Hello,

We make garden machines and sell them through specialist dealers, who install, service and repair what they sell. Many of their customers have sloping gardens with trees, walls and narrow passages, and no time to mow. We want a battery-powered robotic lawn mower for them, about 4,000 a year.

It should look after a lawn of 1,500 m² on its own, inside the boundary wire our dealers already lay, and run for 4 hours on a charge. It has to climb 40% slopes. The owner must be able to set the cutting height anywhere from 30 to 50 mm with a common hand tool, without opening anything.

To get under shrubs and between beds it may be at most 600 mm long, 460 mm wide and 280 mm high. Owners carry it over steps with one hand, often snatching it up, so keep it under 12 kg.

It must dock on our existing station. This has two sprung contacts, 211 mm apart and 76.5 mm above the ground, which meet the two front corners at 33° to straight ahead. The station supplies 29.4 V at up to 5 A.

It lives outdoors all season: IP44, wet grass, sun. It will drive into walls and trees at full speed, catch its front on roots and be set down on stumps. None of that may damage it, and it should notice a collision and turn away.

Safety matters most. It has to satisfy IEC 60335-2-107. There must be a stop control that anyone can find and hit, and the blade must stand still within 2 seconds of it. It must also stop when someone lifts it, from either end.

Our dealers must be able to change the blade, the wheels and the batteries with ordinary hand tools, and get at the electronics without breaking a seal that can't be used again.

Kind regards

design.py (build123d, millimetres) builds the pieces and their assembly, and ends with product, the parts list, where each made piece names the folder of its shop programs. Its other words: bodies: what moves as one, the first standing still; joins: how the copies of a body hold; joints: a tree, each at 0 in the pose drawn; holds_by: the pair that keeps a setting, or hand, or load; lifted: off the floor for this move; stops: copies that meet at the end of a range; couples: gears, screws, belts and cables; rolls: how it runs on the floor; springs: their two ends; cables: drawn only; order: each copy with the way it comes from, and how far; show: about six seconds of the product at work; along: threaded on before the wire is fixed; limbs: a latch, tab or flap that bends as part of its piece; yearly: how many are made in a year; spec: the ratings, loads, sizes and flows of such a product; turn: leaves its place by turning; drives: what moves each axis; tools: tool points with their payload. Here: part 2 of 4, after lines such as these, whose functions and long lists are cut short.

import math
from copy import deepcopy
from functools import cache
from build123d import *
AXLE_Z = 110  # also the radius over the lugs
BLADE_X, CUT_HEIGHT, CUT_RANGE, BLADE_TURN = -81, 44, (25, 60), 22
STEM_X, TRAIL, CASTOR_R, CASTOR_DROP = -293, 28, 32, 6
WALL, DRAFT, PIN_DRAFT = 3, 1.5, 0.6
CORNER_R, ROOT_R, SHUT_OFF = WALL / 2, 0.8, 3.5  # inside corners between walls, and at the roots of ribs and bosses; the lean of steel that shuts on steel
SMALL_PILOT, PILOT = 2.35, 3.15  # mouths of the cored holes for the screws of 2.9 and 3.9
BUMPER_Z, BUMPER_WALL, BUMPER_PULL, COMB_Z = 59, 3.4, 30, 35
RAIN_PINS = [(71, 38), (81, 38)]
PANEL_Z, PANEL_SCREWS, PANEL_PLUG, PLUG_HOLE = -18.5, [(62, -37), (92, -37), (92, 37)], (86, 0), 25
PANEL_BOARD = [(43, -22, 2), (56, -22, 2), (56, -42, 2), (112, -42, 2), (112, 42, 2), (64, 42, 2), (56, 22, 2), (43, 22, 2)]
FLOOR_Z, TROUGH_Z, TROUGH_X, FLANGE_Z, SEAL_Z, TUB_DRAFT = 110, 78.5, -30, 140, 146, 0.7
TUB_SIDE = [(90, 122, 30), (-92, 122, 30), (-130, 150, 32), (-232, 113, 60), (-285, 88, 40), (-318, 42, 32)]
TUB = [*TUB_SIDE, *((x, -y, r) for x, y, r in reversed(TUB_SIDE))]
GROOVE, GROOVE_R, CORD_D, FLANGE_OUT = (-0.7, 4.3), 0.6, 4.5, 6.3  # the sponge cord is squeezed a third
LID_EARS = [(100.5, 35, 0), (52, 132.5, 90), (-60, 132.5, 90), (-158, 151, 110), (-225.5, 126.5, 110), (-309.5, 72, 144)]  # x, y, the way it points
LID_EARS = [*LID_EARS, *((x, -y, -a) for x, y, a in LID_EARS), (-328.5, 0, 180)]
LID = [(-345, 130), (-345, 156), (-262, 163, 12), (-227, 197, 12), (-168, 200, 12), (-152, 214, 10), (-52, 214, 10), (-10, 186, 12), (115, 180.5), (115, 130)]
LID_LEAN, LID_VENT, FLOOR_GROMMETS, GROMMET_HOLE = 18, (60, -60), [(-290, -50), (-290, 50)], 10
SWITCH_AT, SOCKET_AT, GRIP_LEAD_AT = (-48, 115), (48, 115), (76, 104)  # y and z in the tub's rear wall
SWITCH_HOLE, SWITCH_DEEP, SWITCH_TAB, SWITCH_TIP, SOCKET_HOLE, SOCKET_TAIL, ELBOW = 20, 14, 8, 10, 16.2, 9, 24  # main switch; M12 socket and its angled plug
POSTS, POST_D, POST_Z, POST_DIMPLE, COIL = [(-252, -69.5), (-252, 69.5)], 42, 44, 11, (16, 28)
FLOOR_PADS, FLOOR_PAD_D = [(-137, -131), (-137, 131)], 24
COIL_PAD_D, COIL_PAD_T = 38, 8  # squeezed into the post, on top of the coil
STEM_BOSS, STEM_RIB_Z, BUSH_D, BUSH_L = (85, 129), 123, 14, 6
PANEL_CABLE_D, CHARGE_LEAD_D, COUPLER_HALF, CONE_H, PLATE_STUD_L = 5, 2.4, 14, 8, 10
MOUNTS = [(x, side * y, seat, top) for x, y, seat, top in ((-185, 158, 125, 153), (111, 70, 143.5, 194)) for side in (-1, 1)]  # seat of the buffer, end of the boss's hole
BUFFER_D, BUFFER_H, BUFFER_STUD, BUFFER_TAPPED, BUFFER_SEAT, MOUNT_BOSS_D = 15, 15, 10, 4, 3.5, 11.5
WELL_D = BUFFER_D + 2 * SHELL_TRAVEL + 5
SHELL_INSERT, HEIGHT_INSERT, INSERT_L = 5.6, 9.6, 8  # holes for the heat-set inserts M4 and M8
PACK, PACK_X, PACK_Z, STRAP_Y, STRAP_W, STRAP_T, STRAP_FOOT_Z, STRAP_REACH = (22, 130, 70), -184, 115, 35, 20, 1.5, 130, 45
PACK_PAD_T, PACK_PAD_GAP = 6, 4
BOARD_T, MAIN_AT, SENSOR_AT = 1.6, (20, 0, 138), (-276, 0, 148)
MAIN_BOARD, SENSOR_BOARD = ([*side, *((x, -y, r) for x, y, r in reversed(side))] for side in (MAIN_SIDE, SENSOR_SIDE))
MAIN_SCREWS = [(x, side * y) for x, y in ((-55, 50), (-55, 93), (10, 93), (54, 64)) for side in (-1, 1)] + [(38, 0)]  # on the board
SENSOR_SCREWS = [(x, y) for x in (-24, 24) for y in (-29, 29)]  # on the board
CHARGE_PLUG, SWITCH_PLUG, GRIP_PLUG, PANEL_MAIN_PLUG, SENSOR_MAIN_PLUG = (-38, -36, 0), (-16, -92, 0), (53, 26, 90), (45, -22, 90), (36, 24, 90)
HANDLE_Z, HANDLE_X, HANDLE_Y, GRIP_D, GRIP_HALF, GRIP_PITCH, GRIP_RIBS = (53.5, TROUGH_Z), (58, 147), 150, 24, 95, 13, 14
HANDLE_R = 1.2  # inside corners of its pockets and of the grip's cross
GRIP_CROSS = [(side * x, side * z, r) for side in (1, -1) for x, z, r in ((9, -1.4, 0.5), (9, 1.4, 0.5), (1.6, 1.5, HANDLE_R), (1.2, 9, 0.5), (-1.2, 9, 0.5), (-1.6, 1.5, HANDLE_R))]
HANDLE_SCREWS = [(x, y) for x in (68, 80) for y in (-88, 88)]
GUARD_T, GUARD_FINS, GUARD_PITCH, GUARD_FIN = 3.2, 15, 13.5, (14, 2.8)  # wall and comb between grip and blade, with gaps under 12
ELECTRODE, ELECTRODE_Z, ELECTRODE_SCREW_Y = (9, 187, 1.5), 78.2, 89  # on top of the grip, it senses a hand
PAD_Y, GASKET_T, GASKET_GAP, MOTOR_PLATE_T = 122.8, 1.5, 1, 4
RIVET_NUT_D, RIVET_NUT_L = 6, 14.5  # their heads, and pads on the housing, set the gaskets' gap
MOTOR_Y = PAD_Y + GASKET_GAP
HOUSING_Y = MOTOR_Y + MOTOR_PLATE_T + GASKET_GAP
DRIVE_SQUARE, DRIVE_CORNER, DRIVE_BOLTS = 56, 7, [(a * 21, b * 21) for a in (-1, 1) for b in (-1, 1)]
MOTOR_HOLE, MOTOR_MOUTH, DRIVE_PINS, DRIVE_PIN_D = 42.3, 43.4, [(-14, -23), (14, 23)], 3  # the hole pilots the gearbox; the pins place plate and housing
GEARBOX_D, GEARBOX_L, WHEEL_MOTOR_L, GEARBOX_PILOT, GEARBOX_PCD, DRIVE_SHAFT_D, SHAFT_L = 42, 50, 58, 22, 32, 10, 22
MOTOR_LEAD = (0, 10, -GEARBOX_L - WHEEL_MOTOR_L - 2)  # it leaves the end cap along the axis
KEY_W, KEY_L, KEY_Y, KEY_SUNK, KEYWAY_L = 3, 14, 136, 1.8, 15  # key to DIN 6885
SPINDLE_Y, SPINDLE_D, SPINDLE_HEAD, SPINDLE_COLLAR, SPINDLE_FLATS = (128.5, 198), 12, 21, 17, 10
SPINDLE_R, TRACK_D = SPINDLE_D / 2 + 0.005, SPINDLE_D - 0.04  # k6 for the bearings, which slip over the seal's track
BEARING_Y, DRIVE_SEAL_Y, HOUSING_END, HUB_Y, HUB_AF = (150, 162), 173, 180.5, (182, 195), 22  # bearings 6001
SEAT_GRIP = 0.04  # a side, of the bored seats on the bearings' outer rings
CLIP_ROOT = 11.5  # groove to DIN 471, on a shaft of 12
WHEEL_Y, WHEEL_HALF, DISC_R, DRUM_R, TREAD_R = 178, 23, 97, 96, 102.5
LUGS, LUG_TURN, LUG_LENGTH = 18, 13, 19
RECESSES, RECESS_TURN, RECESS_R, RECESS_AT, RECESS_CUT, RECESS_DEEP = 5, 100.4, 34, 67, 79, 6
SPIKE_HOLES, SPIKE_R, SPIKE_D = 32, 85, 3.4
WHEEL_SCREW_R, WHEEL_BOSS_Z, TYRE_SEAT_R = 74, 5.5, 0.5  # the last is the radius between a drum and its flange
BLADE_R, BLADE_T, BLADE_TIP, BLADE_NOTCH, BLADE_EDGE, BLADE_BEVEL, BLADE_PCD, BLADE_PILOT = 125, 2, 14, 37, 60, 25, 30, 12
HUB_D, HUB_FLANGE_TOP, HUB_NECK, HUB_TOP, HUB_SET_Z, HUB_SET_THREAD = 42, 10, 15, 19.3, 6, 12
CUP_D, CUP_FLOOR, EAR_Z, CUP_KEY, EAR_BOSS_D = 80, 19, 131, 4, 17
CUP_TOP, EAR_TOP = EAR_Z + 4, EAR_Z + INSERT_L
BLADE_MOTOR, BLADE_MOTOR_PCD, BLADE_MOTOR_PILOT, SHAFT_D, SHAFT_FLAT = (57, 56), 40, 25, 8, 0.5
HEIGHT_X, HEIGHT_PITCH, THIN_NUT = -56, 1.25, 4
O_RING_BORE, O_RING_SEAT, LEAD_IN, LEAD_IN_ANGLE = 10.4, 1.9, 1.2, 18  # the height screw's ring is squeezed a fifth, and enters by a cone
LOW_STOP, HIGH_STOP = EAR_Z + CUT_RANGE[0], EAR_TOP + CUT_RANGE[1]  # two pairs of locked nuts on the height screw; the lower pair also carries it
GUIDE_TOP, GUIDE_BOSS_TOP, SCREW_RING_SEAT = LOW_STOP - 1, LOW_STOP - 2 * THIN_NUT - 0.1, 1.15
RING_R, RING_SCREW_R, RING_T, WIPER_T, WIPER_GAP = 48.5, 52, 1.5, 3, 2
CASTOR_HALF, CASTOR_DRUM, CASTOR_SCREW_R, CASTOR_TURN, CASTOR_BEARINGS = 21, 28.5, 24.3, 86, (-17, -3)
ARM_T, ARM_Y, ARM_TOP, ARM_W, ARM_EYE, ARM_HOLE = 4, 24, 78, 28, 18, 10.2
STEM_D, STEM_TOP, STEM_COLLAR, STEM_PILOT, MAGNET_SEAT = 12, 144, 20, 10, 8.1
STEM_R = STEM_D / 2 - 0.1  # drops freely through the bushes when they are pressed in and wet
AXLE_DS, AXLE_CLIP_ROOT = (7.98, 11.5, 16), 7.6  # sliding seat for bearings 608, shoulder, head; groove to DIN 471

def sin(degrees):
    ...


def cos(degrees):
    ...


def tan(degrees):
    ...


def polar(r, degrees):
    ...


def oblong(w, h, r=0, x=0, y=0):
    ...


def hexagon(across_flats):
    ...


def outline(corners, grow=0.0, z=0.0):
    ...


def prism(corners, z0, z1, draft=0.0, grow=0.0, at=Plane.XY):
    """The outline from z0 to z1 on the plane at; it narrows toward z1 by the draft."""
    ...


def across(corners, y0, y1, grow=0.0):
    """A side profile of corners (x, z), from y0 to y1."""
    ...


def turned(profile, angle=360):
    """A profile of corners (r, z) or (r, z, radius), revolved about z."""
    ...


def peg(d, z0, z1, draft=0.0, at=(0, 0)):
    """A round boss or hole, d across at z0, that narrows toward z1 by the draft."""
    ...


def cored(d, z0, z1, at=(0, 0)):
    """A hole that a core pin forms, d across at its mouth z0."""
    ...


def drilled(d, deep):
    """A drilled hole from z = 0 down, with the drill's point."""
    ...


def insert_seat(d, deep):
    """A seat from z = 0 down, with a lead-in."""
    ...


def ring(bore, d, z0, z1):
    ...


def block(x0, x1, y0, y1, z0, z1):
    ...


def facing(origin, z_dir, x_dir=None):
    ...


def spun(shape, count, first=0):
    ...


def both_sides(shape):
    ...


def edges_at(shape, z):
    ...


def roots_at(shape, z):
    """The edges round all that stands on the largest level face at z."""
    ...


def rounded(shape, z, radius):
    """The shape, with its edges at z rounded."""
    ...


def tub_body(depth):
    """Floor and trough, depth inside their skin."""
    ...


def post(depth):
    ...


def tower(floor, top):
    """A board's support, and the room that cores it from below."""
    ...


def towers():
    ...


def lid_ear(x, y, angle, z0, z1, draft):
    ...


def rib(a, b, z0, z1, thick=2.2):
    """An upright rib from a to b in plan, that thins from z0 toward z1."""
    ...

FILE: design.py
def side_place(side, y=0.0):
    """On the axle, y from the middle on that side (-1 is the left); z points outward and y upward."""
    return facing((0, side * y, AXLE_Z), (0, side, 0), (-side, 0, 0))


def rear_place(y, z):
    """On the outside of the tub's rear wall; z points out of it and y upward."""
    return facing((TUB_SIDE[0][0] - (FLANGE_Z - z) * tan(TUB_DRAFT), y, z), (cos(TUB_DRAFT), 0, -sin(TUB_DRAFT)), (0, 1, 0))


SWITCH, SOCKET, GRIP_GROMMET = rear_place(*SWITCH_AT), rear_place(*SOCKET_AT), rear_place(*GRIP_LEAD_AT)
REAR_HOLES = [(SWITCH, SWITCH_HOLE), (SOCKET, SOCKET_HOLE), (GRIP_GROMMET, GROMMET_HOLE)]  # drilled
STRAP_SCREWS = [(PACK_X + a * STRAP_REACH, b * STRAP_Y) for b in (-1, 1) for a in (-1, 1)]
RING_SCREWS = [polar(RING_SCREW_R, 45 + 90 * k) for k in range(4)]
INSIDE_Z = FLOOR_Z + WALL
COIL_Z = POST_Z + 8


def height_gland():
    """The height screw's way through the floor: lead-in to ISO 3601-2, seat of the O-ring, and hole for the shank."""
    seat, shank = O_RING_BORE / 2, HEIGHT_D / 2 + 0.15
    return turned([(0, -LEAD_IN), (seat + LEAD_IN * tan(LEAD_IN_ANGLE), -LEAD_IN), (seat, 0, 1), (seat, O_RING_SEAT), (shank, O_RING_SEAT), (shank, WALL), (0, WALL)])


def tub_furniture():
    """What stands on the floor: the castor's boss with its ribs, the battery's pocket, screw bosses and the boards' towers."""
    foot, pocket = INSIDE_Z - 0.5, oblong(3 * PACK[0] + 1, PACK[1] + 1, 3, PACK_X)
    with BuildPart() as furniture:
        add(peg(21.4, foot, STEM_BOSS[1], 0.9, (STEM_X, 0)))
        for angle, reach in ((0, PACK_X - 1.5 * PACK[0] - 1.5 - STEM_X), (35, 47), (-35, 47), (145, 28.5), (-145, 28.5)):  # to the battery's pocket, the towers and the front wall
            add(rib(polar(9, angle), polar(reach, angle), foot, STEM_RIB_Z, 2.4).moved(Location((STEM_X, 0, 0))))
        add(prism(pocket, foot, INSIDE_Z + 14, 0.7, 2.1).cut(prism(pocket, foot, INSIDE_Z + 14, -0.7)))
        add([rib((PACK_X - 34, y), (PACK_X + 34, y), foot, PACK_Z) for y in (-STRAP_Y, 0, STRAP_Y)])
        add([peg(8.4, foot, STRAP_FOOT_Z, 1, spot) for spot in STRAP_SCREWS] + [peg(8.4, TROUGH_Z + 1, TROUGH_Z + 17, 1, spot) for spot in HANDLE_SCREWS])
        add([tower(floor, top)[0].moved(Location((x, y, 0))) for x, y, floor, top in towers()])
    return furniture.part


def tub_moulding():
    with BuildPart() as tub:
        add(tub_body(0))
        add(prism(TUB, FLANGE_Z, SEAL_Z, 1, FLANGE_OUT))
        fillet(roots_at(tub.part, FLANGE_Z), CORNER_R)
        add([lid_ear(*ear, FLANGE_Z, SEAL_Z, 1) for ear in LID_EARS] + [peg(8, FLANGE_Z, FLANGE_Z - 11, 1, ear[:2]) for ear in LID_EARS])
        add([post(0).moved(Location((x, y, 0))) for x, y in POSTS] + [peg(20.8, FLOOR_Z, STEM_BOSS[0], 0.9, (STEM_X, 0))])
        fillet(roots_at(tub.part, FLOOR_Z), CORNER_R)
        add(peg(HEIGHT_HEAD_D + 2, FLOOR_Z - LEAD_IN, FLOOR_Z, -30, (BLADE_X + HEIGHT_X, 0)))  # pad under the height screw's head
        add([peg(FLOOR_PAD_D + 4 * tan(30), FLOOR_Z + 2, FLOOR_Z - 0.6, 30, spot) for spot in FLOOR_PADS])  # they run out into the floor's round edge
        add([prism(oblong(DRIVE_SQUARE, DRIVE_SQUARE, DRIVE_CORNER), PAD_Y - 4, PAD_Y).moved(side_place(side)) for side in (-1, 1)])
        r, tip = DRIVE_PIN_D / 2, HOUSING_Y + WALL
        pin = turned([(0, PAD_Y), (r, PAD_Y), (r - 0.08, tip - 0.6), (r - 0.5, tip), (0, tip)])
        add([pin.moved(side_place(side) * Location((x, y, 0))) for side in (-1, 1) for x, y in DRIVE_PINS])
        for x, y, seat, _ in MOUNTS:  # a well in front and a bracket behind carry each buffer
            if seat < FLANGE_Z:
                add([peg(WELL_D, FLANGE_Z, seat - BUFFER_SEAT, 1, (x, y))] + [rib((x + dx, y * 0.97), (x + dx, y * 0.7), FLANGE_Z, seat, 2.8) for dx in (-10, 10)])
                add([rounded(peg(WELL_D - 5, FLANGE_Z, seat, 1, (x, y)), seat, CORNER_R), peg(4, seat - BUFFER_SEAT, seat, 0, (x - 12, y))], mode=Mode.SUBTRACT)  # with its drain
            else:
                add([prism([(93, y - 11), (x + 9, y - 11, 8), (x + 9, y + 11, 8), (93, y + 11)], FLANGE_Z, seat)] + [rib((86, y + dy), (x + 3, y + dy), FLANGE_Z, FLANGE_Z - 14) for dy in (-9, 9)])
        add(tub_body(WALL), mode=Mode.SUBTRACT)
        fillet(roots_at(tub.part, SEAL_Z), ROOT_R)  # it leads the lid's spigot in
        add([post(2.6).moved(Location((x, y, 0))) for x, y in POSTS], mode=Mode.SUBTRACT)
        groove = prism(TUB, SEAL_Z - 3, SEAL_Z, grow=GROOVE[1]).cut(prism(TUB, SEAL_Z - 3, SEAL_Z, grow=GROOVE[0]))
        add(rounded(groove, SEAL_Z - 3, GROOVE_R), mode=Mode.SUBTRACT)

        coil_seat = turned([(COIL[0] / 2 - 1.5, POST_Z + 1), (COIL[0] / 2 + 2.2, POST_Z + 1), (COIL[0] / 2 + 1.9, COIL_Z + 7), (COIL[0] / 2 + 0.6, COIL_Z + 7), (COIL[0] / 2 + 0.1, COIL_Z + 6), (COIL[0] / 2 + 0.1, COIL_Z), (COIL[0] / 2 - 1.4, COIL_Z)])
        add([coil_seat.moved(Location((x, y, 0))) for x, y in POSTS])
        add([peg(9, FLOOR_Z, FLOOR_Z - WIPER_GAP, 2, (BLADE_X + x, y)) for x, y in RING_SCREWS])  # the flange ring is drawn against these
        add(tub_furniture())
        fillet(tub.edges(Select.NEW), ROOT_R)

        holes = [tower(floor, top)[1].moved(Location((x, y, 0))) for x, y, floor, top in towers()] + [cored(SMALL_PILOT, top, top - 10, (x, y)) for x, y, _, top in towers()]
        holes += [cored(PILOT, SEAL_Z, FLANGE_Z - 8.5, ear[:2]) for ear in LID_EARS] + [cored(PILOT, STRAP_FOOT_Z, INSIDE_Z, spot) for spot in STRAP_SCREWS]
        holes += [cored(PILOT, TROUGH_Z, TROUGH_Z + 14.5, spot) for spot in HANDLE_SCREWS] + [peg(4.5, seat - BUFFER_SEAT, seat, 0, (x, y)) for x, y, seat, _ in MOUNTS]
        holes += [peg(d, FLOOR_Z - WIPER_GAP * (d < CUP_D), INSIDE_Z, 0, (BLADE_X + x, y)) for d, (x, y) in [(CUP_D + 0.5, (0, 0)), *((4.3, spot) for spot in RING_SCREWS)]]
        holes += [height_gland().moved(Location((BLADE_X + HEIGHT_X, 0, FLOOR_Z)))]
        holes += [peg(GROMMET_HOLE, FLOOR_Z, INSIDE_Z, 0, spot) for spot in FLOOR_GROMMETS] + [peg(POST_DIMPLE, POST_Z, POST_Z + 0.4, 30, spot) for spot in POSTS]
        holes += [peg(BUSH_D, *STEM_BOSS, 0, (STEM_X, 0))]  # reamed, so that both bushes stand in line
        holes += [hole.moved(side_place(side)) for side in (-1, 1) for hole in drive_holes()]
        add(holes, mode=Mode.SUBTRACT)
    return tub.part


def make_tub():
    with BuildPart() as tub:
        add(tub_moulding())
        add([peg(d, 1, -WALL - 1).moved(place) for place, d in REAR_HOLES], mode=Mode.SUBTRACT)
    return tub.part


def drive_holes(inner=PAD_Y - 5.5):
    pilot = turned([(0, PAD_Y), (MOTOR_MOUTH / 2, PAD_Y), (MOTOR_HOLE / 2 + 0.05, PAD_Y - 0.8), (MOTOR_HOLE / 2, inner), (0, inner)])
    return [pilot, *(peg(RIVET_NUT_D + 0.1, PAD_Y, inner, PIN_DRAFT, spot) for spot in DRIVE_BOLTS)]


def lid_dome(depth):
    foot = SEAL_Z if depth else SEAL_Z + 1
    with BuildPart() as dome:
        add(prism(TUB, foot, 216, LID_LEAN, -2.3 - 1.05 * depth - (foot - SEAL_Z) * tan(LID_LEAN)))
        add(across(LID, -200, 200, -depth), mode=Mode.INTERSECT)
        fillet(dome.edges(Select.NEW), CORNER_R + WALL - depth)
    return dome.part


def lid_top(x, y):
    (x0, z0, *_), (x1, z1, *_) = LID[-3:-1]
    return facing((x, y, z0 + (z1 - z0) * (x - x0) / (x1 - x0)), (z0 - z1, 0, x1 - x0), (x1 - x0, 0, z1 - z0))


def make_lid():
    with BuildPart() as lid:
        add(lid_dome(0))
        add([prism(TUB, SEAL_Z, SEAL_Z + WALL, grow=FLANGE_OUT), *(lid_ear(*ear, SEAL_Z, SEAL_Z + WALL, 0) for ear in LID_EARS)])
        add(prism(TUB, SEAL_Z - 3, SEAL_Z, grow=-WALL - 0.3))  # spigot into the tub
        fillet(roots_at(lid.part, SEAL_Z + WALL), CORNER_R)
        fillet(roots_at(lid.part, SEAL_Z), ROOT_R)
        add([lid_dome(WALL), prism(TUB, SEAL_Z - 3, SEAL_Z, grow=-2.3 - 1.05 * WALL)], mode=Mode.SUBTRACT)
        add([peg(4.3, SEAL_Z, SEAL_Z + WALL, 0, ear) for ear in LID_EARS], mode=Mode.SUBTRACT)
        add(peg(GROMMET_HOLE, 175, 190, 0, LID_VENT), mode=Mode.SUBTRACT)
    return lid.part


HANDLE_MID, GRIP_X, GRIP_FRONT, CHEEK_Y = sum(HANDLE_Z) / 2, HANDLE_X[1] - GRIP_D / 2 - 0.5, HANDLE_X[1] - GRIP_D - 4, GRIP_HALF - 0.5
ELECTRODE_SCREWS = [(GRIP_X, side * ELECTRODE_SCREW_Y) for side in (-1, 1)]


def handle_slots():
    """The pockets between the three leaves of the handle's right end; they open sideways."""
    spans = [(HANDLE_X[0] - 6, HANDLE_X[1] - 12.5), (HANDLE_X[1] - 10.5, HANDLE_X[1] + 6)]
    levels = [(HANDLE_Z[0] + 2.6, HANDLE_MID - 1.2), (HANDLE_MID + 1.2, HANDLE_Z[1] - 2.6)]
    floor = -GRIP_HALF - 1.8
    return [rounded(prism([(x0, z0, 2), (x1, z0, 2), (x1, z1, 2), (x0, z1, 2)], -HANDLE_Y - 1, floor, 0.6), floor, HANDLE_R).moved(Plane.XZ.location) for x0, x1 in spans for z0, z1 in levels]


def blade_guard():
    """A wall across the handle's front, and the fins that go on down as a comb."""
    x0, (z0, z1), (long, thick) = HANDLE_X[0], HANDLE_Z, GUARD_FIN
    with BuildPart() as fin:
        add(rib((x0 - 1, 0), (x0 + long, 0), z1, COMB_Z, thick))
        add(across([(x0, z1), (x0 + long + 1, z1), (x0 + long + 1, z0 + 3), (x0 + long / 2, COMB_Z - 1), (x0 + (z1 - COMB_Z + 1) * tan(1), COMB_Z - 1)], -thick, thick), mode=Mode.INTERSECT)
    with BuildPart() as guard:
        add(prism(oblong(GUARD_T, 2 * GRIP_HALF + 2, 0, x0 + GUARD_T / 2), z1, z0, 1))
        with GridLocations(0, GUARD_PITCH, 1, GUARD_FINS):
            add(fin.part)
        fillet([e for e in guard.edges(Select.NEW) if e.center().Z < z1 - 1 and e.center().X > x0 + 1 and abs(e.center().Y) < GRIP_HALF - 1], ROOT_R)
    return guard.part


@cache
def grip_rib():
    """One disc of the grip, on its length of the cross."""
    with BuildPart() as length:
        add(prism(GRIP_CROSS, -GRIP_PITCH / 2, GRIP_PITCH / 2))
        add(turned([(0, -1.6), (GRIP_D / 2, -1.1, 0.9), (GRIP_D / 2, 1.1, 0.9), (0, 1.6)]))
        fillet(length.edges(Select.NEW), ROOT_R)
    return length.part.rotate(Axis.X, 90)


def make_handle():
    (x0, x1), (z0, z1) = HANDLE_X, HANDLE_Z
    draft, lean = (z1 - z0) * tan(1), (z1 - z0) * tan(SHUT_OFF)
    with BuildPart() as cheek_pad:  # it leans both ways from the grip's parting, which follows its edges
        add(prism([(CHEEK_Y + draft, z0), (CHEEK_Y + 1, z0), (CHEEK_Y + 1, z1), (CHEEK_Y, z1), (CHEEK_Y - lean / 2, HANDLE_MID)], x0, x1 + 1, at=Plane.YZ))
        add(across([(GRIP_FRONT + lean, z0), (x1 - draft, z0), (x1, z1), (GRIP_FRONT, z1)], 0, HANDLE_Y), mode=Mode.INTERSECT)
    with BuildPart() as handle:
        add([prism([(x0, CHEEK_Y), (x1, CHEEK_Y), (x1, HANDLE_Y, 7), (x0 + 42, HANDLE_Y, 14), (x0, GRIP_HALF + 22, 14)], z1, z0, 1), cheek_pad.part])
        add(handle_slots(), mode=Mode.SUBTRACT)
        add(prism([(x0, 81), (x0 + 28, 81, 5), (x0 + 28, GRIP_HALF), (x0, GRIP_HALF)], z1, z1 - WALL, 1))
        add(prism(oblong(6.4, 11, 0, GRIP_X, GRIP_HALF - 5), HANDLE_MID, ELECTRODE_Z, 1))  # boss for the electrode
        mirror(about=Plane.XZ)
        add(blade_guard())
        with Locations((GRIP_X, 0, HANDLE_MID)):
            add(both_sides(across(GRIP_CROSS, GRIP_RIBS * GRIP_PITCH / 2, GRIP_HALF + 1)))
            add([deepcopy(grip_rib()).moved(Location((0, GRIP_PITCH * (k - (GRIP_RIBS - 1) / 2), 0))) for k in range(GRIP_RIBS)])
        add([*(peg(4.3, z0, z1, 0, spot) for spot in HANDLE_SCREWS), *(cored(SMALL_PILOT, ELECTRODE_Z, ELECTRODE_Z - 10, spot) for spot in ELECTRODE_SCREWS)], mode=Mode.SUBTRACT)
    return handle.part


def make_grip_electrode():
    wide, long, thick = ELECTRODE
    with BuildPart() as electrode:
        with BuildSketch():
            RectangleRounded(wide, long, 3)
            with GridLocations(0, 2 * ELECTRODE_SCREW_Y, 1, 2):
                Circle(1.6, mode=Mode.SUBTRACT)
        extrude(amount=thick)
    return electrode.part


STRAP_HALF, STRAP_H, STRAP_END = 1.5 * PACK[0] + 2.5, PACK_Z + PACK[2] + PACK_PAD_GAP - STRAP_FOOT_Z, STRAP_REACH + 7


def make_battery_strap():
    t, r = STRAP_T, STRAP_T
    half = [(STRAP_END, 0), (STRAP_HALF, 0, r + t), (STRAP_HALF, STRAP_H, r)], [(STRAP_HALF + t, STRAP_H + t, r + t), (STRAP_HALF + t, t, r), (STRAP_END, t)]
    flip = lambda corners: [(-c[0], *c[1:]) for c in reversed(corners)]
    with BuildPart() as strap:
        add(across([*half[0], *flip(half[0]), *flip(half[1]), *half[1]], -STRAP_W / 2, STRAP_W / 2))
        with Locations((-STRAP_REACH, 0), (STRAP_REACH, 0)):
            Hole(2.25)
    return strap.part


def make_battery_pad():
    with BuildPart() as pad:
        with BuildSketch():
            RectangleRounded(3 * PACK[0] - 2, STRAP_W, 2)
        extrude(amount=PACK_PAD_T)
    return pad.part


def make_coil_pad():
    with BuildPart() as pad:
        with BuildSketch():
            Circle(COIL_PAD_D / 2)
            Circle(3, mode=Mode.SUBTRACT)  # for the leads
        extrude(amount=COIL_PAD_T)
    return pad.part


def circuit_board(corners, holes):
    with BuildPart() as board:
        add(prism(corners, 0, BOARD_T))
        with Locations(*holes):
            Hole(1.6)
    return board.part


def make_main_board():
    with BuildPart() as board:
        add(circuit_board(MAIN_BOARD, MAIN_SCREWS))
        with Locations(SWITCH_PLUG[:2]), GridLocations(3.96, 0, 2, 1):
            Hole(0.85)  # for the posts of the JST VH header
    return board.part


def make_sensor_board():
    return circuit_board(SENSOR_BOARD, SENSOR_SCREWS)


def make_panel_board():
    return circuit_board(PANEL_BOARD, PANEL_SCREWS + RAIN_PINS)


# ======== Drive units and wheels

GEARBOX_SCREWS = [polar(GEARBOX_PCD / 2, 45 + 90 * k) for k in range(4)]


def drive_flange(thick, bore):
    with BuildPart() as flange:
        with BuildSketch():
            RectangleRounded(DRIVE_SQUARE, DRIVE_SQUARE, DRIVE_CORNER)
            Circle(bore / 2, mode=Mode.SUBTRACT)
            with Locations(*DRIVE_BOLTS):
                Circle(2.25, mode=Mode.SUBTRACT)
            with Locations(*DRIVE_PINS):
                Circle(DRIVE_PIN_D / 2 + 0.1, mode=Mode.SUBTRACT)
        extrude(amount=thick)
    return flange.part


def make_drive_gasket():
    with BuildPart() as gasket:
        add(ring(MOTOR_MOUTH, 50, 0, GASKET_T))
    return gasket.part


def make_motor_plate():
    with BuildPart() as plate:
        add(drive_flange(MOTOR_PLATE_T, GEARBOX_PILOT + 0.2))
        with Locations(*GEARBOX_SCREWS):
            Hole(2.25)
    return plate.part


def make_bearing_housing():
    inner, outer, seal, end = (y - HOUSING_Y for y in (*BEARING_Y, DRIVE_SEAL_Y, HOUSING_END))
    seat = 14 - SEAT_GRIP
    with BuildPart() as housing:
        add(drive_flange(WALL, 42))
        add([ring(4.5, 8, -GASKET_GAP, 0).moved(Location((x, y, 0))) for x, y in DRIVE_BOLTS])
        add(turned([(19.8, 0), (23.2, 0), (23, 14, 4), (17.9, inner + 1, 3), (17.5, end), (15.5, end), (15, end - 0.8), (14.8, seal), (14.4, seal), (seat, outer + 7.4), (seat, outer),
                    (12.7, outer), (12.6, inner + 8), (seat, inner + 8), (seat, inner + 0.6), (19.6, 12.7, 1)]))
    return housing.part


SPINDLE_L, SPINDLE_SOCKET, SPINDLE_TAPPED = SPINDLE_Y[1] - SPINDLE_Y[0], 17.5, 13
KEYWAY_W, KEYWAY_TOP = KEY_W + 0.04, DRIVE_SHAFT_D / 2 - KEY_SUNK + KEY_W + 0.1  # its round end stands beyond this
SPINDLE_SHOULDER, SPINDLE_GROOVE, SPINDLE_STEP = BEARING_Y[0] - SPINDLE_Y[0], BEARING_Y[1] + 8 - SPINDLE_Y[0], HUB_Y[0] - SPINDLE_Y[0]


def tapped_hole(deep, core_deep):
    """A blind M8 thread from z = 0 down, with its core hole."""
    return peg(8, 0, -deep).fuse(drilled(6.8, core_deep))


def make_spindle():
    r, track, head, collar, socket, root = SPINDLE_R, TRACK_D / 2, SPINDLE_HEAD / 2, SPINDLE_COLLAR / 2, DRIVE_SHAFT_D / 2 + 0.01, CLIP_ROOT / 2
    with BuildPart() as spindle:
        add(turned([(socket, 0), (head - 0.5, 0), (head, 0.5), (head, SPINDLE_SHOULDER - 1.5), (collar, SPINDLE_SHOULDER - 1.5), (collar, SPINDLE_SHOULDER), (r, SPINDLE_SHOULDER),
                    (r, SPINDLE_GROOVE), (root, SPINDLE_GROOVE), (root, SPINDLE_GROOVE + 1.1), (track, SPINDLE_GROOVE + 1.1), (track, SPINDLE_L - 0.4), (track - 0.4, SPINDLE_L), (0, SPINDLE_L),
                    (0, SPINDLE_SOCKET + 3.8), (4.9, SPINDLE_SOCKET + 0.85), (4.9, SPINDLE_SOCKET), (socket, SPINDLE_SOCKET)]))
        add(both_sides(block(-8, 8, SPINDLE_FLATS / 2, 8, SPINDLE_STEP, SPINDLE_L)), mode=Mode.SUBTRACT)
        add(tapped_hole(SPINDLE_TAPPED, SPINDLE_TAPPED + 3).moved(Location((0, 0, SPINDLE_L))), mode=Mode.SUBTRACT)
        with BuildSketch():
            SlotCenterPoint((0, KEYWAY_TOP / 2), (0, KEYWAY_TOP), KEYWAY_W)
        extrude(amount=KEYWAY_L, mode=Mode.SUBTRACT)
    return spindle.part


def hub_bore(z0, z1):
    with BuildPart() as bore:
        add(peg(TRACK_D + 0.08, z0, z1))
        add(prism(oblong(20, SPINDLE_FLATS + 0.08), z0, z1), mode=Mode.INTERSECT)
    return bore.part


HUB_OUTLINE = [(x, y, 1.5) for x, y in hexagon(HUB_AF)]


def make_wheel_hub():
    with BuildPart() as hub:
        add(prism(HUB_OUTLINE, 0, HUB_Y[1] - HUB_Y[0]))
        add(hub_bore(0, HUB_Y[1] - HUB_Y[0]), mode=Mode.SUBTRACT)
    return hub.part


WHEEL_SCREWS = [polar(WHEEL_SCREW_R, RECESS_TURN + 360 / RECESSES * (k + 0.5)) for k in range(RECESSES)]
WHEEL_INSIDE = WHEEL_HALF - WALL


def wheel_recess(depth):
    """One of the five round recesses, grown by depth."""
    z1, z0, lean = WHEEL_HALF, WHEEL_HALF - RECESS_DEEP - depth, (RECESS_DEEP + depth) * tan(18)
    with BuildPart() as recess:
        r = RECESS_R + 1.05 * depth
        add(turned([(0, z0), (r - lean, z0, 1.5 + depth), (r, z1), (0, z1)]).moved(Location((RECESS_AT, 0, 0))))
        add(turned([(0, z0 - 1), (RECESS_CUT + depth - 0.8, z0 - 1), (RECESS_CUT + depth, z1 + 1), (0, z1 + 1)]).rotate(Axis.Z, 180), mode=Mode.INTERSECT)
    return recess.part


def wheel_side():
    """Face and drum, which the disc and the back have alike."""
    return turned([(0, WHEEL_HALF), (DISC_R, WHEEL_HALF, 1.2), (DISC_R, WHEEL_INSIDE), (DRUM_R, WHEEL_INSIDE, TYRE_SEAT_R), (DRUM_R - 0.25, 1.7), (DRUM_R - 2.5, 1.7), (DRUM_R - 2.75, WHEEL_INSIDE, 1), (0, WHEEL_INSIDE)])


def make_wheel_disc():
    socket = HUB_Y[0] - WHEEL_Y, HUB_Y[1] - WHEEL_Y
    with BuildPart() as disc:
        add(wheel_side())
        add(spun(wheel_recess(2.8), RECESSES, RECESS_TURN))
        add(prism([(x, y, 1.5) for x, y in hexagon(HUB_AF)], WHEEL_INSIDE, socket[0], 0.6, 3.2))
        add(spun(rib((13, 0), (WHEEL_SCREW_R, 0), WHEEL_INSIDE, 10, 1.8), RECESSES, RECESS_TURN + 180 / RECESSES))
        add([peg(8, WHEEL_INSIDE, WHEEL_BOSS_Z, 1, spot) for spot in WHEEL_SCREWS])
        add(spun(wheel_recess(0), RECESSES, RECESS_TURN), mode=Mode.SUBTRACT)
        add(prism(HUB_OUTLINE, socket[1], socket[0], -PIN_DRAFT, 0.03), mode=Mode.SUBTRACT)
        add(turned([(0, socket[1]), (SPINDLE_D / 2 + 0.15, socket[1]), (SPINDLE_D / 2 + 0.15, WHEEL_INSIDE), (8.7, WHEEL_INSIDE), (8.8, WHEEL_HALF - 1.5), (13.2, WHEEL_HALF - 1.5), (13.7, WHEEL_HALF), (0, WHEEL_HALF)]), mode=Mode.SUBTRACT)
        add([cored(PILOT, WHEEL_BOSS_Z, WHEEL_INSIDE, spot) for spot in WHEEL_SCREWS], mode=Mode.SUBTRACT)
        add(spun(peg(SPIKE_D, WHEEL_INSIDE - 1, WHEEL_HALF, 0, (SPIKE_R, 0)), SPIKE_HOLES), mode=Mode.SUBTRACT)
    return disc.part


def make_wheel_back():
    with BuildPart() as back:
        add(wheel_side().mirror(Plane.XY))
        add([peg(13.6, -WHEEL_INSIDE, WHEEL_BOSS_Z, 1, spot) for spot in WHEEL_SCREWS] + [peg(45, -WHEEL_INSIDE, -8, 1)])
        fillet(roots_at(back.part, -WHEEL_INSIDE), CORNER_R)
        add([peg(9, -WHEEL_HALF, WHEEL_BOSS_Z - WALL, 1, spot) for spot in WHEEL_SCREWS] + [peg(39.5, -WHEEL_HALF, -8, -1)], mode=Mode.SUBTRACT)
        add([peg(4.3, 0, WHEEL_BOSS_Z, 0, spot) for spot in WHEEL_SCREWS], mode=Mode.SUBTRACT)
    return back.part


def make_tyre():
    w, inner = WHEEL_INSIDE, DRUM_R - 0.3  # stretched on the drums, with a web that they squeeze between them
    half = [(90.5, 2), (inner, 2), (inner, w), (99.5, w, 1), (TREAD_R - 0.5, 11, 12)]
    bar = [(98, w - 0.5), (104.5, w - 0.5, 1.5), (108, 8, 6)]
    with BuildPart() as lug:
        add(prism([*bar, (AXLE_Z - 0.3, 0), *((r, -z, *rest) for r, z, *rest in reversed(bar))], -2.1, 2.1, at=Plane.XZ))
        add(turned([(100, -3), (AXLE_Z, -2.3, 0.8), (AXLE_Z, 2.3, 0.8), (100, 3)], math.degrees(LUG_LENGTH / AXLE_Z)).rotate(Axis.Z, -math.degrees(LUG_LENGTH / AXLE_Z) / 2))
    with BuildPart() as tyre:
        add(turned([*half, (TREAD_R, 0), *((r, -z, *rest) for r, z, *rest in reversed(half))]))
        add(spun(lug.part, LUGS, LUG_TURN))
    return tyre.part


# ======== Cutting unit

BLADE_SCREWS = [polar(BLADE_PCD / 2, 45 + 90 * k) for k in range(4)]
BLADE_MOTOR_SCREWS = [polar(BLADE_MOTOR_PCD / 2, 45 + 90 * k) for k in range(4)]
BLADE_CORNER = (math.sqrt(BLADE_R ** 2 - BLADE_TIP ** 2 / 4), BLADE_TIP / 2)
BLADE_OUTLINE = [(x * cos(a) - y * sin(a), x * sin(a) + y * cos(a), r) for a in range(0, 360, 90)
                 for x, y, r in ((BLADE_CORNER[0], -BLADE_CORNER[1], 0), (*BLADE_CORNER, 0), (*polar(BLADE_NOTCH, 45), 10))]

def blade_edges():
    """The eight cutting edges, each from a to b with the metal on its left."""
    edges = []
    for k in range(0, len(BLADE_OUTLINE), 3):
        before, first, second, after = (Vector(*BLADE_OUTLINE[n][:2]) for n in (k - 1, k, k + 1, k + 2))
        lead, trail = (first - before).normalized(), (after - second).normalized()
        edges += [(first - lead * BLADE_EDGE, first + lead * 3), (second - trail * 3, second + trail * BLADE_EDGE)]
    return edges


def make_blade():
    with BuildPart() as blade:
        add(prism(BLADE_OUTLINE, 0, BLADE_T))
        Hole(BLADE_PILOT / 2 + 0.1)
        with Locations(*BLADE_SCREWS):
            Hole(2.75)
        wedge = [(-1, -tan(BLADE_BEVEL)), ((BLADE_T + 0.5) / tan(BLADE_BEVEL), BLADE_T + 0.5), (-1, BLADE_T + 0.5)]
        add([prism(wedge, 0, (b - a).length, at=Plane(a, x_dir=Vector(0, 0, 1).cross(b - a), z_dir=b - a)) for a, b in blade_edges()], mode=Mode.SUBTRACT)
    return blade.part


def make_blade_hub():
    with BuildPart() as hub:
        add(turned([(SHAFT_D / 2 + 0.01, 0), (BLADE_PILOT / 2 - 0.4, 0), (BLADE_PILOT / 2, 0.4), (BLADE_PILOT / 2, BLADE_T), (HUB_D / 2, BLADE_T), (HUB_D / 2, HUB_FLANGE_TOP - 0.5), (HUB_D / 2 - 0.5, HUB_FLANGE_TOP),
                    (HUB_NECK / 2, HUB_FLANGE_TOP), (HUB_NECK / 2, HUB_TOP - 1), (HUB_NECK / 2 - 0.5, HUB_TOP), (SHAFT_D / 2 + 0.01, HUB_TOP)]))
        with Locations(*BLADE_SCREWS):
            Hole(2.5)
        add(turned([(0, 0), (2, 0), (2, HUB_SET_THREAD), (2.25, HUB_SET_THREAD), (2.25, HUB_D), (0, HUB_D)]).moved(facing((0, 0, HUB_SET_Z), (0, 1, 0))), mode=Mode.SUBTRACT)
    return hub.part


def make_motor_cup():
    r, top = CUP_D / 2, CUP_TOP
    with BuildPart() as ear:
        add(prism([(HEIGHT_X - 9, -8, 7), (-30, -20), (-30, 20), (HEIGHT_X - 9, 8, 7)], EAR_Z - 1, top))
        add(prism([(-30, EAR_Z + 0.5), (-CUP_KEY, EAR_Z), (CUP_KEY, EAR_Z), (30, EAR_Z + 0.5), (30, top + 1), (-30, top + 1)], -80, 0, at=Plane.YZ), mode=Mode.INTERSECT)
    with BuildPart() as cup:
        add(turned([(0, CUP_FLOOR - 7.5), (15.4, CUP_FLOOR - 7.5), (15.6, CUP_FLOOR), (r - 1, CUP_FLOOR), (r, CUP_FLOOR + 2), (r, top), (0, top)]))
        add([ear.part, peg(EAR_BOSS_D, top, EAR_TOP, 1, (HEIGHT_X, 0)), block(-r - 2.5, -r + 1, -CUP_KEY / 2, CUP_KEY / 2, EAR_Z - 41, EAR_Z + 1)])
        add(turned([(0, CUP_FLOOR - 7.5), (13.1, CUP_FLOOR - 7.5), (12.9, CUP_FLOOR - 6.8), (12.8, CUP_FLOOR - 0.5), (BLADE_MOTOR_PILOT / 2 + 0.05, CUP_FLOOR - 0.5), (BLADE_MOTOR_PILOT / 2 + 0.05, CUP_FLOOR + WALL), (r - 3.4, CUP_FLOOR + WALL, 1.5), (r - 2.3, top), (0, top)]), mode=Mode.SUBTRACT)
        add([peg(4.5, CUP_FLOOR, CUP_FLOOR + WALL, 0, spot) for spot in BLADE_MOTOR_SCREWS] + [insert_seat(HEIGHT_INSERT, INSERT_L + 1).moved(Location((HEIGHT_X, 0, EAR_TOP)))], mode=Mode.SUBTRACT)
    return cup.part


def make_guide():
    """z = 0 on the tub's floor. The cup slides in its top lip, and its key in the notch."""
    top, boss, r = GUIDE_TOP - INSIDE_Z, GUIDE_BOSS_TOP - INSIDE_Z, CUP_D / 2
    with BuildPart() as guide:
        with BuildSketch():
            Circle(r + 7.5)
            with PolarLocations(RING_SCREW_R - 6, 4, 45):
                SlotOverall(23, 11)
            with Locations((HEIGHT_X + 6, 0)):
                SlotOverall(28, 16)
        extrude(amount=WALL)
        add([peg(2 * r + 12.4, WALL, top, 0.7), peg(14.6, WALL, boss, 0.7, (HEIGHT_X, 0)), rib((HEIGHT_X + 5, 0), (-r - 5, 0), WALL, boss, 3), *(peg(8.2, WALL, 13, 1, spot) for spot in RING_SCREWS)])
        add(prism(oblong(7, 15, 1.5, -r - 3.7), WALL, top, 0.55))  # pad behind the key's notch; it leaves room for a socket on the stop nuts
        add(turned([(0, 0), (r + 3.6, 0), (r + 3.1, top - WALL), (r + 0.2, top - WALL), (r + 0.2, top - 0.6), (r + 0.8, top), (0, top)]), mode=Mode.SUBTRACT)
        add(block(-r - 2.9, -r + 2, -CUP_KEY / 2 - 0.2, CUP_KEY / 2 + 0.2, top - WALL, top), mode=Mode.SUBTRACT)
        add([cored(9.1, 0, boss, (HEIGHT_X, 0)), *(cored(PILOT, 0, 11.3, spot) for spot in RING_SCREWS)], mode=Mode.SUBTRACT)
        add([peg(7.7, 0, SCREW_RING_SEAT, 0, spot) for spot in RING_SCREWS], mode=Mode.SUBTRACT)
    return guide.part


def make_flange_ring():
    with BuildPart() as flange:
        with BuildSketch() as sketch:
            Circle(RING_R)
            with PolarLocations(RING_SCREW_R - 4, 4, 45):
                SlotOverall(20, 12)
            fillet([v for v in sketch.vertices() if abs(Vector(v).length - RING_R) < 0.01 and abs(v.Y) > 1], 3)
            Circle(CUP_D / 2 + 1, mode=Mode.SUBTRACT)
            with Locations(*RING_SCREWS):
                Circle(2.25, mode=Mode.SUBTRACT)
        extrude(amount=RING_T)
    return flange.part


def make_wiper():
    with BuildPart() as wiper:
        add(ring(CUP_D - 2, 2 * RING_R - 3, 0, WIPER_T))
    return wiper.part


HEIGHT_D, HEIGHT_HEAD_D, HEIGHT_HEAD, HEIGHT_END = 8, 13, 8, HIGH_STOP + 2 * THIN_NUT + 1.5 - FLOOR_Z
HEIGHT_THREAD = (GUIDE_BOSS_TOP - 3 - FLOOR_Z, HEIGHT_END)  # from its collar
HEIGHT_COLLAR_D, HEIGHT_FACE = O_RING_BORE - 0.3, -LEAD_IN - HEIGHT_HEAD  # the collar pushes the O-ring through the lead-in, and keeps it in its seat
KEY_AF, KEY_DEEP = 6.1, 4.5  # socket for a hexagon key of 6


def make_height_screw():
    shank, collar, head = HEIGHT_D / 2, HEIGHT_COLLAR_D / 2, HEIGHT_HEAD_D / 2
    with BuildPart() as screw:
        add(turned([(0, HEIGHT_FACE), (head - 0.5, HEIGHT_FACE), (head, HEIGHT_FACE + 0.5), (head, -LEAD_IN), (collar, -LEAD_IN), (collar, 0), (shank, 0), (shank, HEIGHT_END - 0.8), (shank - 0.8, HEIGHT_END), (0, HEIGHT_END)]))
        add(prism(hexagon(KEY_AF), HEIGHT_FACE, HEIGHT_FACE + KEY_DEEP), mode=Mode.SUBTRACT)
    return screw.part


# ======== Castor

CASTOR_SCREWS = [polar(CASTOR_SCREW_R, CASTOR_TURN + 90 * k) for k in range(4)]
CASTOR_INSIDE = CASTOR_HALF - WALL
ARM_BEND = ARM_TOP - 2 * ARM_T  # the bend starts here; its inner radius is one thickness


def arm_leg():
    """The arm's upright leg as seen from the side, about the stem, up to its bend."""
    with BuildSketch() as leg:
        with Locations((-TRAIL, CASTOR_R)):
            Circle(ARM_EYE)
        add(Face(outline([(-TRAIL - 12, CASTOR_R + 9), (-TRAIL + 12, CASTOR_R - 3), (ARM_W / 2, ARM_BEND - 7, 8), (ARM_W / 2, ARM_BEND), (-ARM_W / 2, ARM_BEND), (-ARM_W / 2, ARM_BEND - 3, 4)])))
        with Locations((-TRAIL, CASTOR_R)):
            Circle(4.25, mode=Mode.SUBTRACT)
    return leg.sketch


ARM_HEAD = [(-ARM_W / 2, ARM_T - ARM_Y), (ARM_W / 2, ARM_T - ARM_Y), (ARM_W / 2, ARM_W / 2, 12), (-ARM_W / 2, ARM_W / 2, 12)]


def make_castor_arm():
    with BuildPart() as arm:
        extrude(Plane.XZ.offset(ARM_Y) * arm_leg(), ARM_T, dir=(0, -1, 0))
        add(prism(ARM_HEAD, ARM_TOP - ARM_T, ARM_TOP))
        add(Solid.revolve(Face(outline(oblong(ARM_W, ARM_T, 0, 0, -ARM_Y - ARM_T / 2), z=ARM_BEND)), 90, Axis((0, ARM_T - ARM_Y, ARM_BEND), (-1, 0, 0))))
        add(peg(ARM_HOLE, ARM_BEND, ARM_TOP), mode=Mode.SUBTRACT)
    return arm.part


STEM_SHOULDER, STEM_GROOVE, STEM_L = STEM_BOSS[0] - 1 - ARM_TOP, STEM_BOSS[1] + 1 + CASTOR_DROP - ARM_TOP, STEM_TOP - ARM_TOP


def make_castor_stem():
    r, collar, pilot, root, seat = STEM_R, STEM_COLLAR / 2, STEM_PILOT / 2, CLIP_ROOT / 2, MAGNET_SEAT / 2
    with BuildPart() as stem:
        add(turned([(0, -ARM_T), (pilot - 0.5, -ARM_T), (pilot, 0.5 - ARM_T), (pilot, 0), (collar, 0), (collar, STEM_SHOULDER), (r, STEM_SHOULDER), (r, STEM_GROOVE), (root, STEM_GROOVE), (root, STEM_GROOVE + 1.1),
                    (r, STEM_GROOVE + 1.1), (r, STEM_L - 0.6), (r - 0.6, STEM_L), (seat, STEM_L), (seat, STEM_L - 3), (0, STEM_L - 3)]))
    return stem.part


AXLE_SHOULDER, AXLE_END, AXLE_TAPPED = CASTOR_BEARINGS[1] + 7, CASTOR_BEARINGS[0] - 2.5, 12


def make_castor_axle():
    groove, (seat, collar, head), root = CASTOR_BEARINGS[0], (d / 2 for d in AXLE_DS), AXLE_CLIP_ROOT / 2
    with BuildPart() as axle:
        add(turned([(0, ARM_Y), (head - 0.5, ARM_Y), (head, ARM_Y - 0.5), (head, AXLE_SHOULDER + 3), (collar, AXLE_SHOULDER + 3), (collar, AXLE_SHOULDER), (seat, AXLE_SHOULDER),
                    (seat, groove), (root, groove), (root, groove - 0.9), (seat, groove - 0.9), (seat, AXLE_END + 0.5), (seat - 0.5, AXLE_END), (0, AXLE_END)]))
        add(tapped_hole(AXLE_TAPPED, AXLE_TAPPED + 2.5).moved(Location((0, 0, ARM_Y))), mode=Mode.SUBTRACT)
    return axle.part


def make_castor_hub():
    (far, near), seat = CASTOR_BEARINGS, 11 - SEAT_GRIP
    with BuildPart() as hollow:
        add(turned([(14, -CASTOR_INSIDE), (CASTOR_DRUM - 2.6, -CASTOR_INSIDE), (CASTOR_DRUM - 2.2, CASTOR_INSIDE), (0, CASTOR_INSIDE), (0, near + 10), (13.6, near + 10)]))
        add([peg(5.6, CASTOR_INSIDE, -CASTOR_INSIDE, -0.6, spot) for spot in CASTOR_SCREWS], mode=Mode.SUBTRACT)
        fillet([e for e in hollow.edges(Select.NEW) if e.length > CASTOR_HALF], 1)  # between bosses and drum
        fillet(edges_at(hollow.part, -CASTOR_INSIDE), ROOT_R)
    with BuildPart() as hub:
        add(turned([(11.5, -CASTOR_HALF), (CASTOR_DRUM + 1, -CASTOR_HALF, 0.8), (CASTOR_DRUM + 1, -CASTOR_INSIDE), (CASTOR_DRUM + 0.2, -CASTOR_INSIDE, TYRE_SEAT_R), (CASTOR_DRUM - 0.2, CASTOR_INSIDE), (11.5, CASTOR_INSIDE),
                    (11.5, near + 10), (seat, near + 6.6), (seat, near), (9.9, near), (9.8, far + 7), (seat, far + 7), (seat, far + 0.4)]))
        add(hollow.part, mode=Mode.SUBTRACT)
        add([cored(SMALL_PILOT, CASTOR_INSIDE, CASTOR_INSIDE - 10, spot) for spot in CASTOR_SCREWS] + [peg(3.4, -CASTOR_HALF, CASTOR_INSIDE - 12.5, 0.6, spot) for spot in CASTOR_SCREWS], mode=Mode.SUBTRACT)
    return hub.part


def make_castor_cover():
    seat = CASTOR_BEARINGS[1] + 7
    with BuildPart() as cover:
        add(turned([(8.8, CASTOR_HALF - 2), (18, CASTOR_HALF - 2), (19.5, CASTOR_HALF), (CASTOR_DRUM + 1, CASTOR_HALF, 0.8), (CASTOR_DRUM + 1, CASTOR_INSIDE), (20.5, CASTOR_INSIDE), (19, CASTOR_INSIDE - 1.6),
                    (11.05, CASTOR_INSIDE - 1.6), (10.85, seat), (9.3, seat)]))
        add([turned([(0, 0), (1.6, 0), (1.6, 2), (3, 2), (3.1, WALL), (0, WALL)]).moved(Location((x, y, CASTOR_INSIDE))) for x, y in CASTOR_SCREWS], mode=Mode.SUBTRACT)
    return cover.part


def make_castor_tyre():
    inner = CASTOR_DRUM - 0.3  # stretched on the drum
    with BuildPart() as tyre:
        add(turned([(inner, -CASTOR_INSIDE), (CASTOR_R - 0.5, -CASTOR_INSIDE, 1.6), (CASTOR_R, -6, 60), (CASTOR_R, 6, 60), (CASTOR_R - 0.5, CASTOR_INSIDE, 1.6), (inner, CASTOR_INSIDE)]))
    return tyre.part


# ======== Bought parts, to their catalogue sizes


def tapping_screw(d, length):
    head, high = 1.9 * d, 0.83 * d
    with BuildPart() as screw:
        add(turned([(0, -length), (0.1 * d, -length), (d / 2, 0.8 * d - length), (d / 2, 0), (head / 2, 0), (head / 2, 0.55 * high), (0.33 * head, high), (0, high)]))
        add(spun(prism(oblong(0.55 * head, 0.13 * head), 0.45 * high, high), 4)[:2], mode=Mode.SUBTRACT)
    return screw.part


def socket_screw(d, length, button=False):
    head, high, key = {3: (5.7, 1.65, 2), 4: (7.6, 2.2, 2.5), 8: (14, 4.4, 5)}[d] if button else {4: (7, 4, 3), 5: (8.5, 5, 4), 8: (13, 8, 6)}[d]
    top = [(head / 2, 0.15 * high), (0.42 * head, 0.75 * high, high), (0.23 * head, high)] if button else [(head / 2, high - 0.1 * d), (head / 2 - 0.1 * d, high)]
    with BuildPart() as screw:
        add(turned([(0, -length), (0.42 * d, -length), (d / 2, 0.08 * d - length), (d / 2, 0), (head / 2, 0), *top, (0, high)]))
        add(prism(hexagon(key), 0.4 * high, high), mode=Mode.SUBTRACT)
    return screw.part


def make_set_screw():
    with BuildPart() as screw:
        add(turned([(0, -8), (1.5, -8), (2, -7.5), (2, 0), (0, 0)]))
        add(prism(hexagon(2), -2, 0), mode=Mode.SUBTRACT)
    return screw.part


def nut(d, across_flats, high):
    with BuildPart() as body:
        add(prism(hexagon(across_flats), 0, high))
        Hole(d / 2)
    return body.part


def sleeve(bore, d, z0, z1):
    with BuildPart() as body:
        add(ring(bore, d, z0, z1) if bore else peg(d, z0, z1))
    return body.part


def circlip(groove, outside, thick):
    with BuildPart() as clip:
        add(ring(groove, outside, 0, thick))
        add(block(-0.4 * groove, 0.4 * groove, -outside / 2 - 0.12 * groove, -0.5 * groove, 0, thick))
        add([peg(groove, 0, thick), block(-0.14 * groove, 0.14 * groove, -outside, 0, 0, thick)], mode=Mode.SUBTRACT)
    return clip.part


def bearing_rings(bore, d, wide):
    """Inner ring, and outer ring with its balls and seals."""
    split, rim = (bore + 0.32 * (d - bore)) / 2, (d - 0.3 * (d - bore)) / 2
    with BuildPart() as outer:
        add(turned([(split + 0.03, 0.3), (rim, 0.3), (rim, 0), (d / 2, 0), (d / 2, wide), (rim, wide), (rim, wide - 0.3), (split + 0.03, wide - 0.3)]))
    with BuildPart() as inner:
        add(turned([(bore / 2 + 0.3, 0), (split, 0), (split, wide), (bore / 2 + 0.3, wide), (bore / 2, wide - 0.3), (bore / 2, 0.3)]))
    return inner.part, outer.part


def shaft_seal(bore, d, wide=7):
    """The air side lies on z = 0."""
    r, rim = bore / 2, d / 2
    with BuildPart() as seal:
        add(turned([(r + 1.5, 0), (rim - 0.4, 0), (rim, 0.7), (rim, wide), (rim - 1.4, wide), (rim - 1.4, 2), (r + 2.3, 2), (r + 2.3, wide - 0.4), (r + 1.5, wide - 0.4), (r, 0.72 * wide), (r + 1.4, 2)]))
    return seal.part


def make_stem_bush():
    r = BUSH_D / 2 + 0.04  # sold oversize, for a reamed hole
    with BuildPart() as bush:
        add(turned([(6, 0.6), (6.4, 1), (10, 1), (10, 0), (r, 0), (r, 0.6 - BUSH_L), (r - 0.4, -BUSH_L), (6, -BUSH_L)]))
    return bush.part


def make_stem_cap():
    with BuildPart() as cap:
        add(turned([(10.1, 0), (11.3, 0), (11.3, 22.2, 2.2), (0, 22.2), (0, 21), (10.1, 21, 1)]))
    return cap.part


def o_ring(bore, cord=1.5):
    with BuildPart() as body:
        Torus((bore + cord) / 2, cord / 2)
    return body.part


def make_lid_seal():
    path = outline(TUB, sum(GROOVE) / 2)
    with BuildPart() as seal:
        with BuildSketch(Plane(path @ 0, z_dir=path % 0)):
            Circle(CORD_D / 2)
        sweep(path=path)
    return seal.part


def wall_grip():
    """The rubber's way round the edge of its hole, which squeezes it an eighth."""
    r = GROMMET_HOLE / 2 + 0.6
    return [(r + 2, 0), (r, 0), (r, -WALL), (r + 1, -WALL), (r - 1, -WALL - 3)]


def grommet(cable_d):
    """Its lip is stretched a seventh by the cable."""
    r, grip = round(cable_d / 2 * 0.87, 1), wall_grip()
    with BuildPart() as body:
        add(turned([(r, 2), (grip[0][0], 2, 1), *grip, (r, -WALL - 3)]))
    return body.part


def make_seat_grommet():
    """A cone that snaps into the console's seat from below; z points down, from the seat's underside."""
    r, lip = PLUG_HOLE / 2, round(PANEL_CABLE_D / 2 * 0.87, 1)
    with BuildPart() as body:
        add(turned([(r - 1.2, -WALL - 1.4), (r + 0.3, -WALL - 1.4), (r + 1.5, -WALL), (r + 0.3, -WALL), (r + 0.3, 0), (r + 2.5, 0), (r + 2.5, 1.5), (r - 0.3, 1.5), (lip + 1.5, CONE_H - 1), (lip + 1.5, CONE_H),
                    (lip, CONE_H), (lip, CONE_H - 1.8), (r - 1.2, 0.5)]))
    return body.part


def make_vent():
    grip = wall_grip()
    with BuildPart() as vent:
        add(turned([(0, 3), (grip[0][0], 3, 1.5), *grip, (1.5, -WALL - 3), (1.5, 1), (0, 1)]))
    return vent.part


def make_lead_coupler():
    with BuildPart() as coupler:
        add(turned([(0, -COUPLER_HALF), (2.4, -COUPLER_HALF), (3.2, -8), (3.2, 2), (3.9, 2), (3.9, 9), (2.4, COUPLER_HALF), (0, COUPLER_HALF)]))
    return coupler.part


def buffer_parts():
    """Lower plate with its tapped hole, rubber, and upper plate with its stud."""
    r = BUFFER_D / 2
    with BuildPart() as lower:
        add(turned([(2, 0), (r, 0), (r, 1.5), (3.2, 1.5), (3.2, 5), (0, 5), (0, BUFFER_TAPPED), (2, BUFFER_TAPPED)]))
    with BuildPart() as rubber:
        add(turned([(3.2, 1.5), (r, 1.5), (r, BUFFER_H - 1.5), (0, BUFFER_H - 1.5), (0, 5), (3.2, 5)]))
    with BuildPart() as upper:
        add([peg(BUFFER_D, BUFFER_H - 1.5, BUFFER_H), peg(4, BUFFER_H, BUFFER_H + BUFFER_STUD)])
    return lower.part, rubber.part, upper.part


def make_weld_stud():
    with BuildPart() as stud:
        add([peg(5.5, 0, 1), peg(4, 1, PLATE_STUD_L)])
    return stud.part


def ring_terminal(d):
    with BuildPart() as terminal:
        add([peg(2 * d, 0, 0.8), block(0, 8, -2, 2, 0, 0.8), ring(2.4, 4, 7, 13).moved(facing((0, 0, 2), (1, 0, 0)))])
        add(peg(d + 0.3, 0, 1), mode=Mode.SUBTRACT)
    return terminal.part


def switch_parts():
    """The sealed main switch: its body, whose wings snap behind the wall, and its rocker, which stands at on."""
    r, ball = SWITCH_HOLE / 2 - 0.15, 8.3
    with BuildPart() as body:
        add(turned([(0, -SWITCH_DEEP), (r, -SWITCH_DEEP), (r, 0), (r + 1.65, 0), (r + 1.65, 2, 1), (0, 2)]))
        add(spun(across([(r - 1, -WALL), (r + 0.65, -WALL), (r - 0.4, 1 - SWITCH_DEEP), (r - 1, 1 - SWITCH_DEEP)], -2, 2), 2))
        add(both_sides(block(-2.4, 2.4, 3.1, 3.9, -SWITCH_DEEP - SWITCH_TAB, -SWITCH_DEEP)))
        Sphere(ball + 0.2, mode=Mode.SUBTRACT)
    with BuildPart() as rocker:
        Sphere(ball)
        add(prism([(-10, -4), (10, -4), (10, 1.8), (0, 1.8), (-10, 1.8 + 10 * tan(2 * SWITCH_TIP))], -10, 10, at=Plane.YZ), mode=Mode.INTERSECT)
    return body.part, rocker.part


def make_panel_socket():
    """M12, coding A, for rear mounting; z = 0 on its flange, which has a groove for the O-ring."""
    with BuildPart() as socket:
        add(turned([(0, -SOCKET_TAIL), (8, -SOCKET_TAIL), (8, -3), (10.6, -3), (10.6, 0), (9.9, 0), (9.9, -SCREW_RING_SEAT), (8, -SCREW_RING_SEAT), (8, 9.6), (7.6, 10), (6, 10), (6, 1), (4.2, 1), (4.2, 9.5), (0, 9.5)]))
    return socket.part


def elbow_parts():
    """The angled M12 plug that is moulded on the panel's cable, and its threaded ring; z = 0 at the ring's end."""
    with BuildPart() as body:
        add(turned([(4.35, 0.4), (5, 0.4), (5, 15.1), (7, 15.1), (7, ELBOW + 7, 4), (0, ELBOW + 7), (0, 8.1), (4.35, 8.1)]))
        add(peg(11, 0, ELBOW, 3).moved(facing((0, 0, ELBOW - 1), (0, 1, 0))))
    with BuildPart() as collar:
        add(turned([(5.05, 0), (5.6, 0), (6, 0.4), (6, 8.5), (7.3, 8.5), (7.3, 15), (5.05, 15)]))
    return body.part, collar.part


def make_gearmotor():
    with BuildPart() as case:
        r, end = GEARBOX_D / 2, -GEARBOX_L - WHEEL_MOTOR_L
        add(turned([(DRIVE_SHAFT_D / 2 + 0.05, 2.5), (GEARBOX_PILOT / 2, 2.5), (GEARBOX_PILOT / 2, 0), (r, 0, 0.4), (r, 2 - GEARBOX_L), (r - 0.6, 1.5 - GEARBOX_L), (r - 0.6, -GEARBOX_L), (r - 0.1, -GEARBOX_L), (r - 0.1, end + 12),
                    (r - 1, end + 12), (r - 1, end, 1.5), (0, end), (0, -8), (DRIVE_SHAFT_D / 2 + 0.05, -8)]))
        add(peg(8, end, MOTOR_LEAD[2], 0, MOTOR_LEAD))
        add([peg(4, 0, -8, 0, spot) for spot in GEARBOX_SCREWS], mode=Mode.SUBTRACT)
    return case.part


def drive_key(wide=KEY_W):
    """It lies along z, on the floor of the gearbox shaft's keyway."""
    with BuildPart() as key:
        with BuildSketch(Plane.XZ.offset(KEY_SUNK - DRIVE_SHAFT_D / 2)):
            SlotOverall(KEY_L, wide, rotation=90)
        extrude(amount=-KEY_W)
    return key.part


def make_gearmotor_shaft():
    with BuildPart() as shaft:
        add(peg(DRIVE_SHAFT_D, -8, SHAFT_L))
        add(drive_key(KEY_W - 0.03).moved(Location((0, 0, KEY_Y - MOTOR_Y))), mode=Mode.SUBTRACT)
    return shaft.part


def make_rivet_nut():
    r = RIVET_NUT_D / 2
    with BuildPart() as body:
        add(turned([(2.35, GASKET_GAP), (4.5, GASKET_GAP), (4.5, 0), (r, 0), (r, 0.4 - RIVET_NUT_L), (r - 0.4, -RIVET_NUT_L), (0, -RIVET_NUT_L), (0, 1 - RIVET_NUT_L), (2, 1 - RIVET_NUT_L), (2, -5.5), (2.35, -5.5)]))
    return body.part


def make_blade_motor():
    (d, length), pilot = BLADE_MOTOR, BLADE_MOTOR_PILOT / 2
    with BuildPart() as stator:
        add(turned([(4.03, -2), (pilot, -2), (pilot, 0), (d / 2, 0, 0.8), (d / 2, 9), (d / 2 - 0.5, 9), (d / 2 - 0.5, length - 14), (d / 2, length - 14), (d / 2, length, 2), (0, length), (0, length - 4), (4.03, length - 4),
                    (4.03, length - 14), (14, length - 14), (14, 9), (4.03, 9)]))
        add([peg(4, 0, 7, 0, spot) for spot in BLADE_MOTOR_SCREWS], mode=Mode.SUBTRACT)
    return stator.part


def make_blade_rotor():
    with BuildPart() as rotor:
        add([peg(SHAFT_D, -SHAFT_L, BLADE_MOTOR[1] - 4.5), peg(27, 9.05, BLADE_MOTOR[1] - 14.05)])
        add([block(-5, 5, SHAFT_D / 2 - SHAFT_FLAT, 5, -SHAFT_L, -6), peg(4, -SHAFT_L, 9 - SHAFT_L)], mode=Mode.SUBTRACT)
    return rotor.part
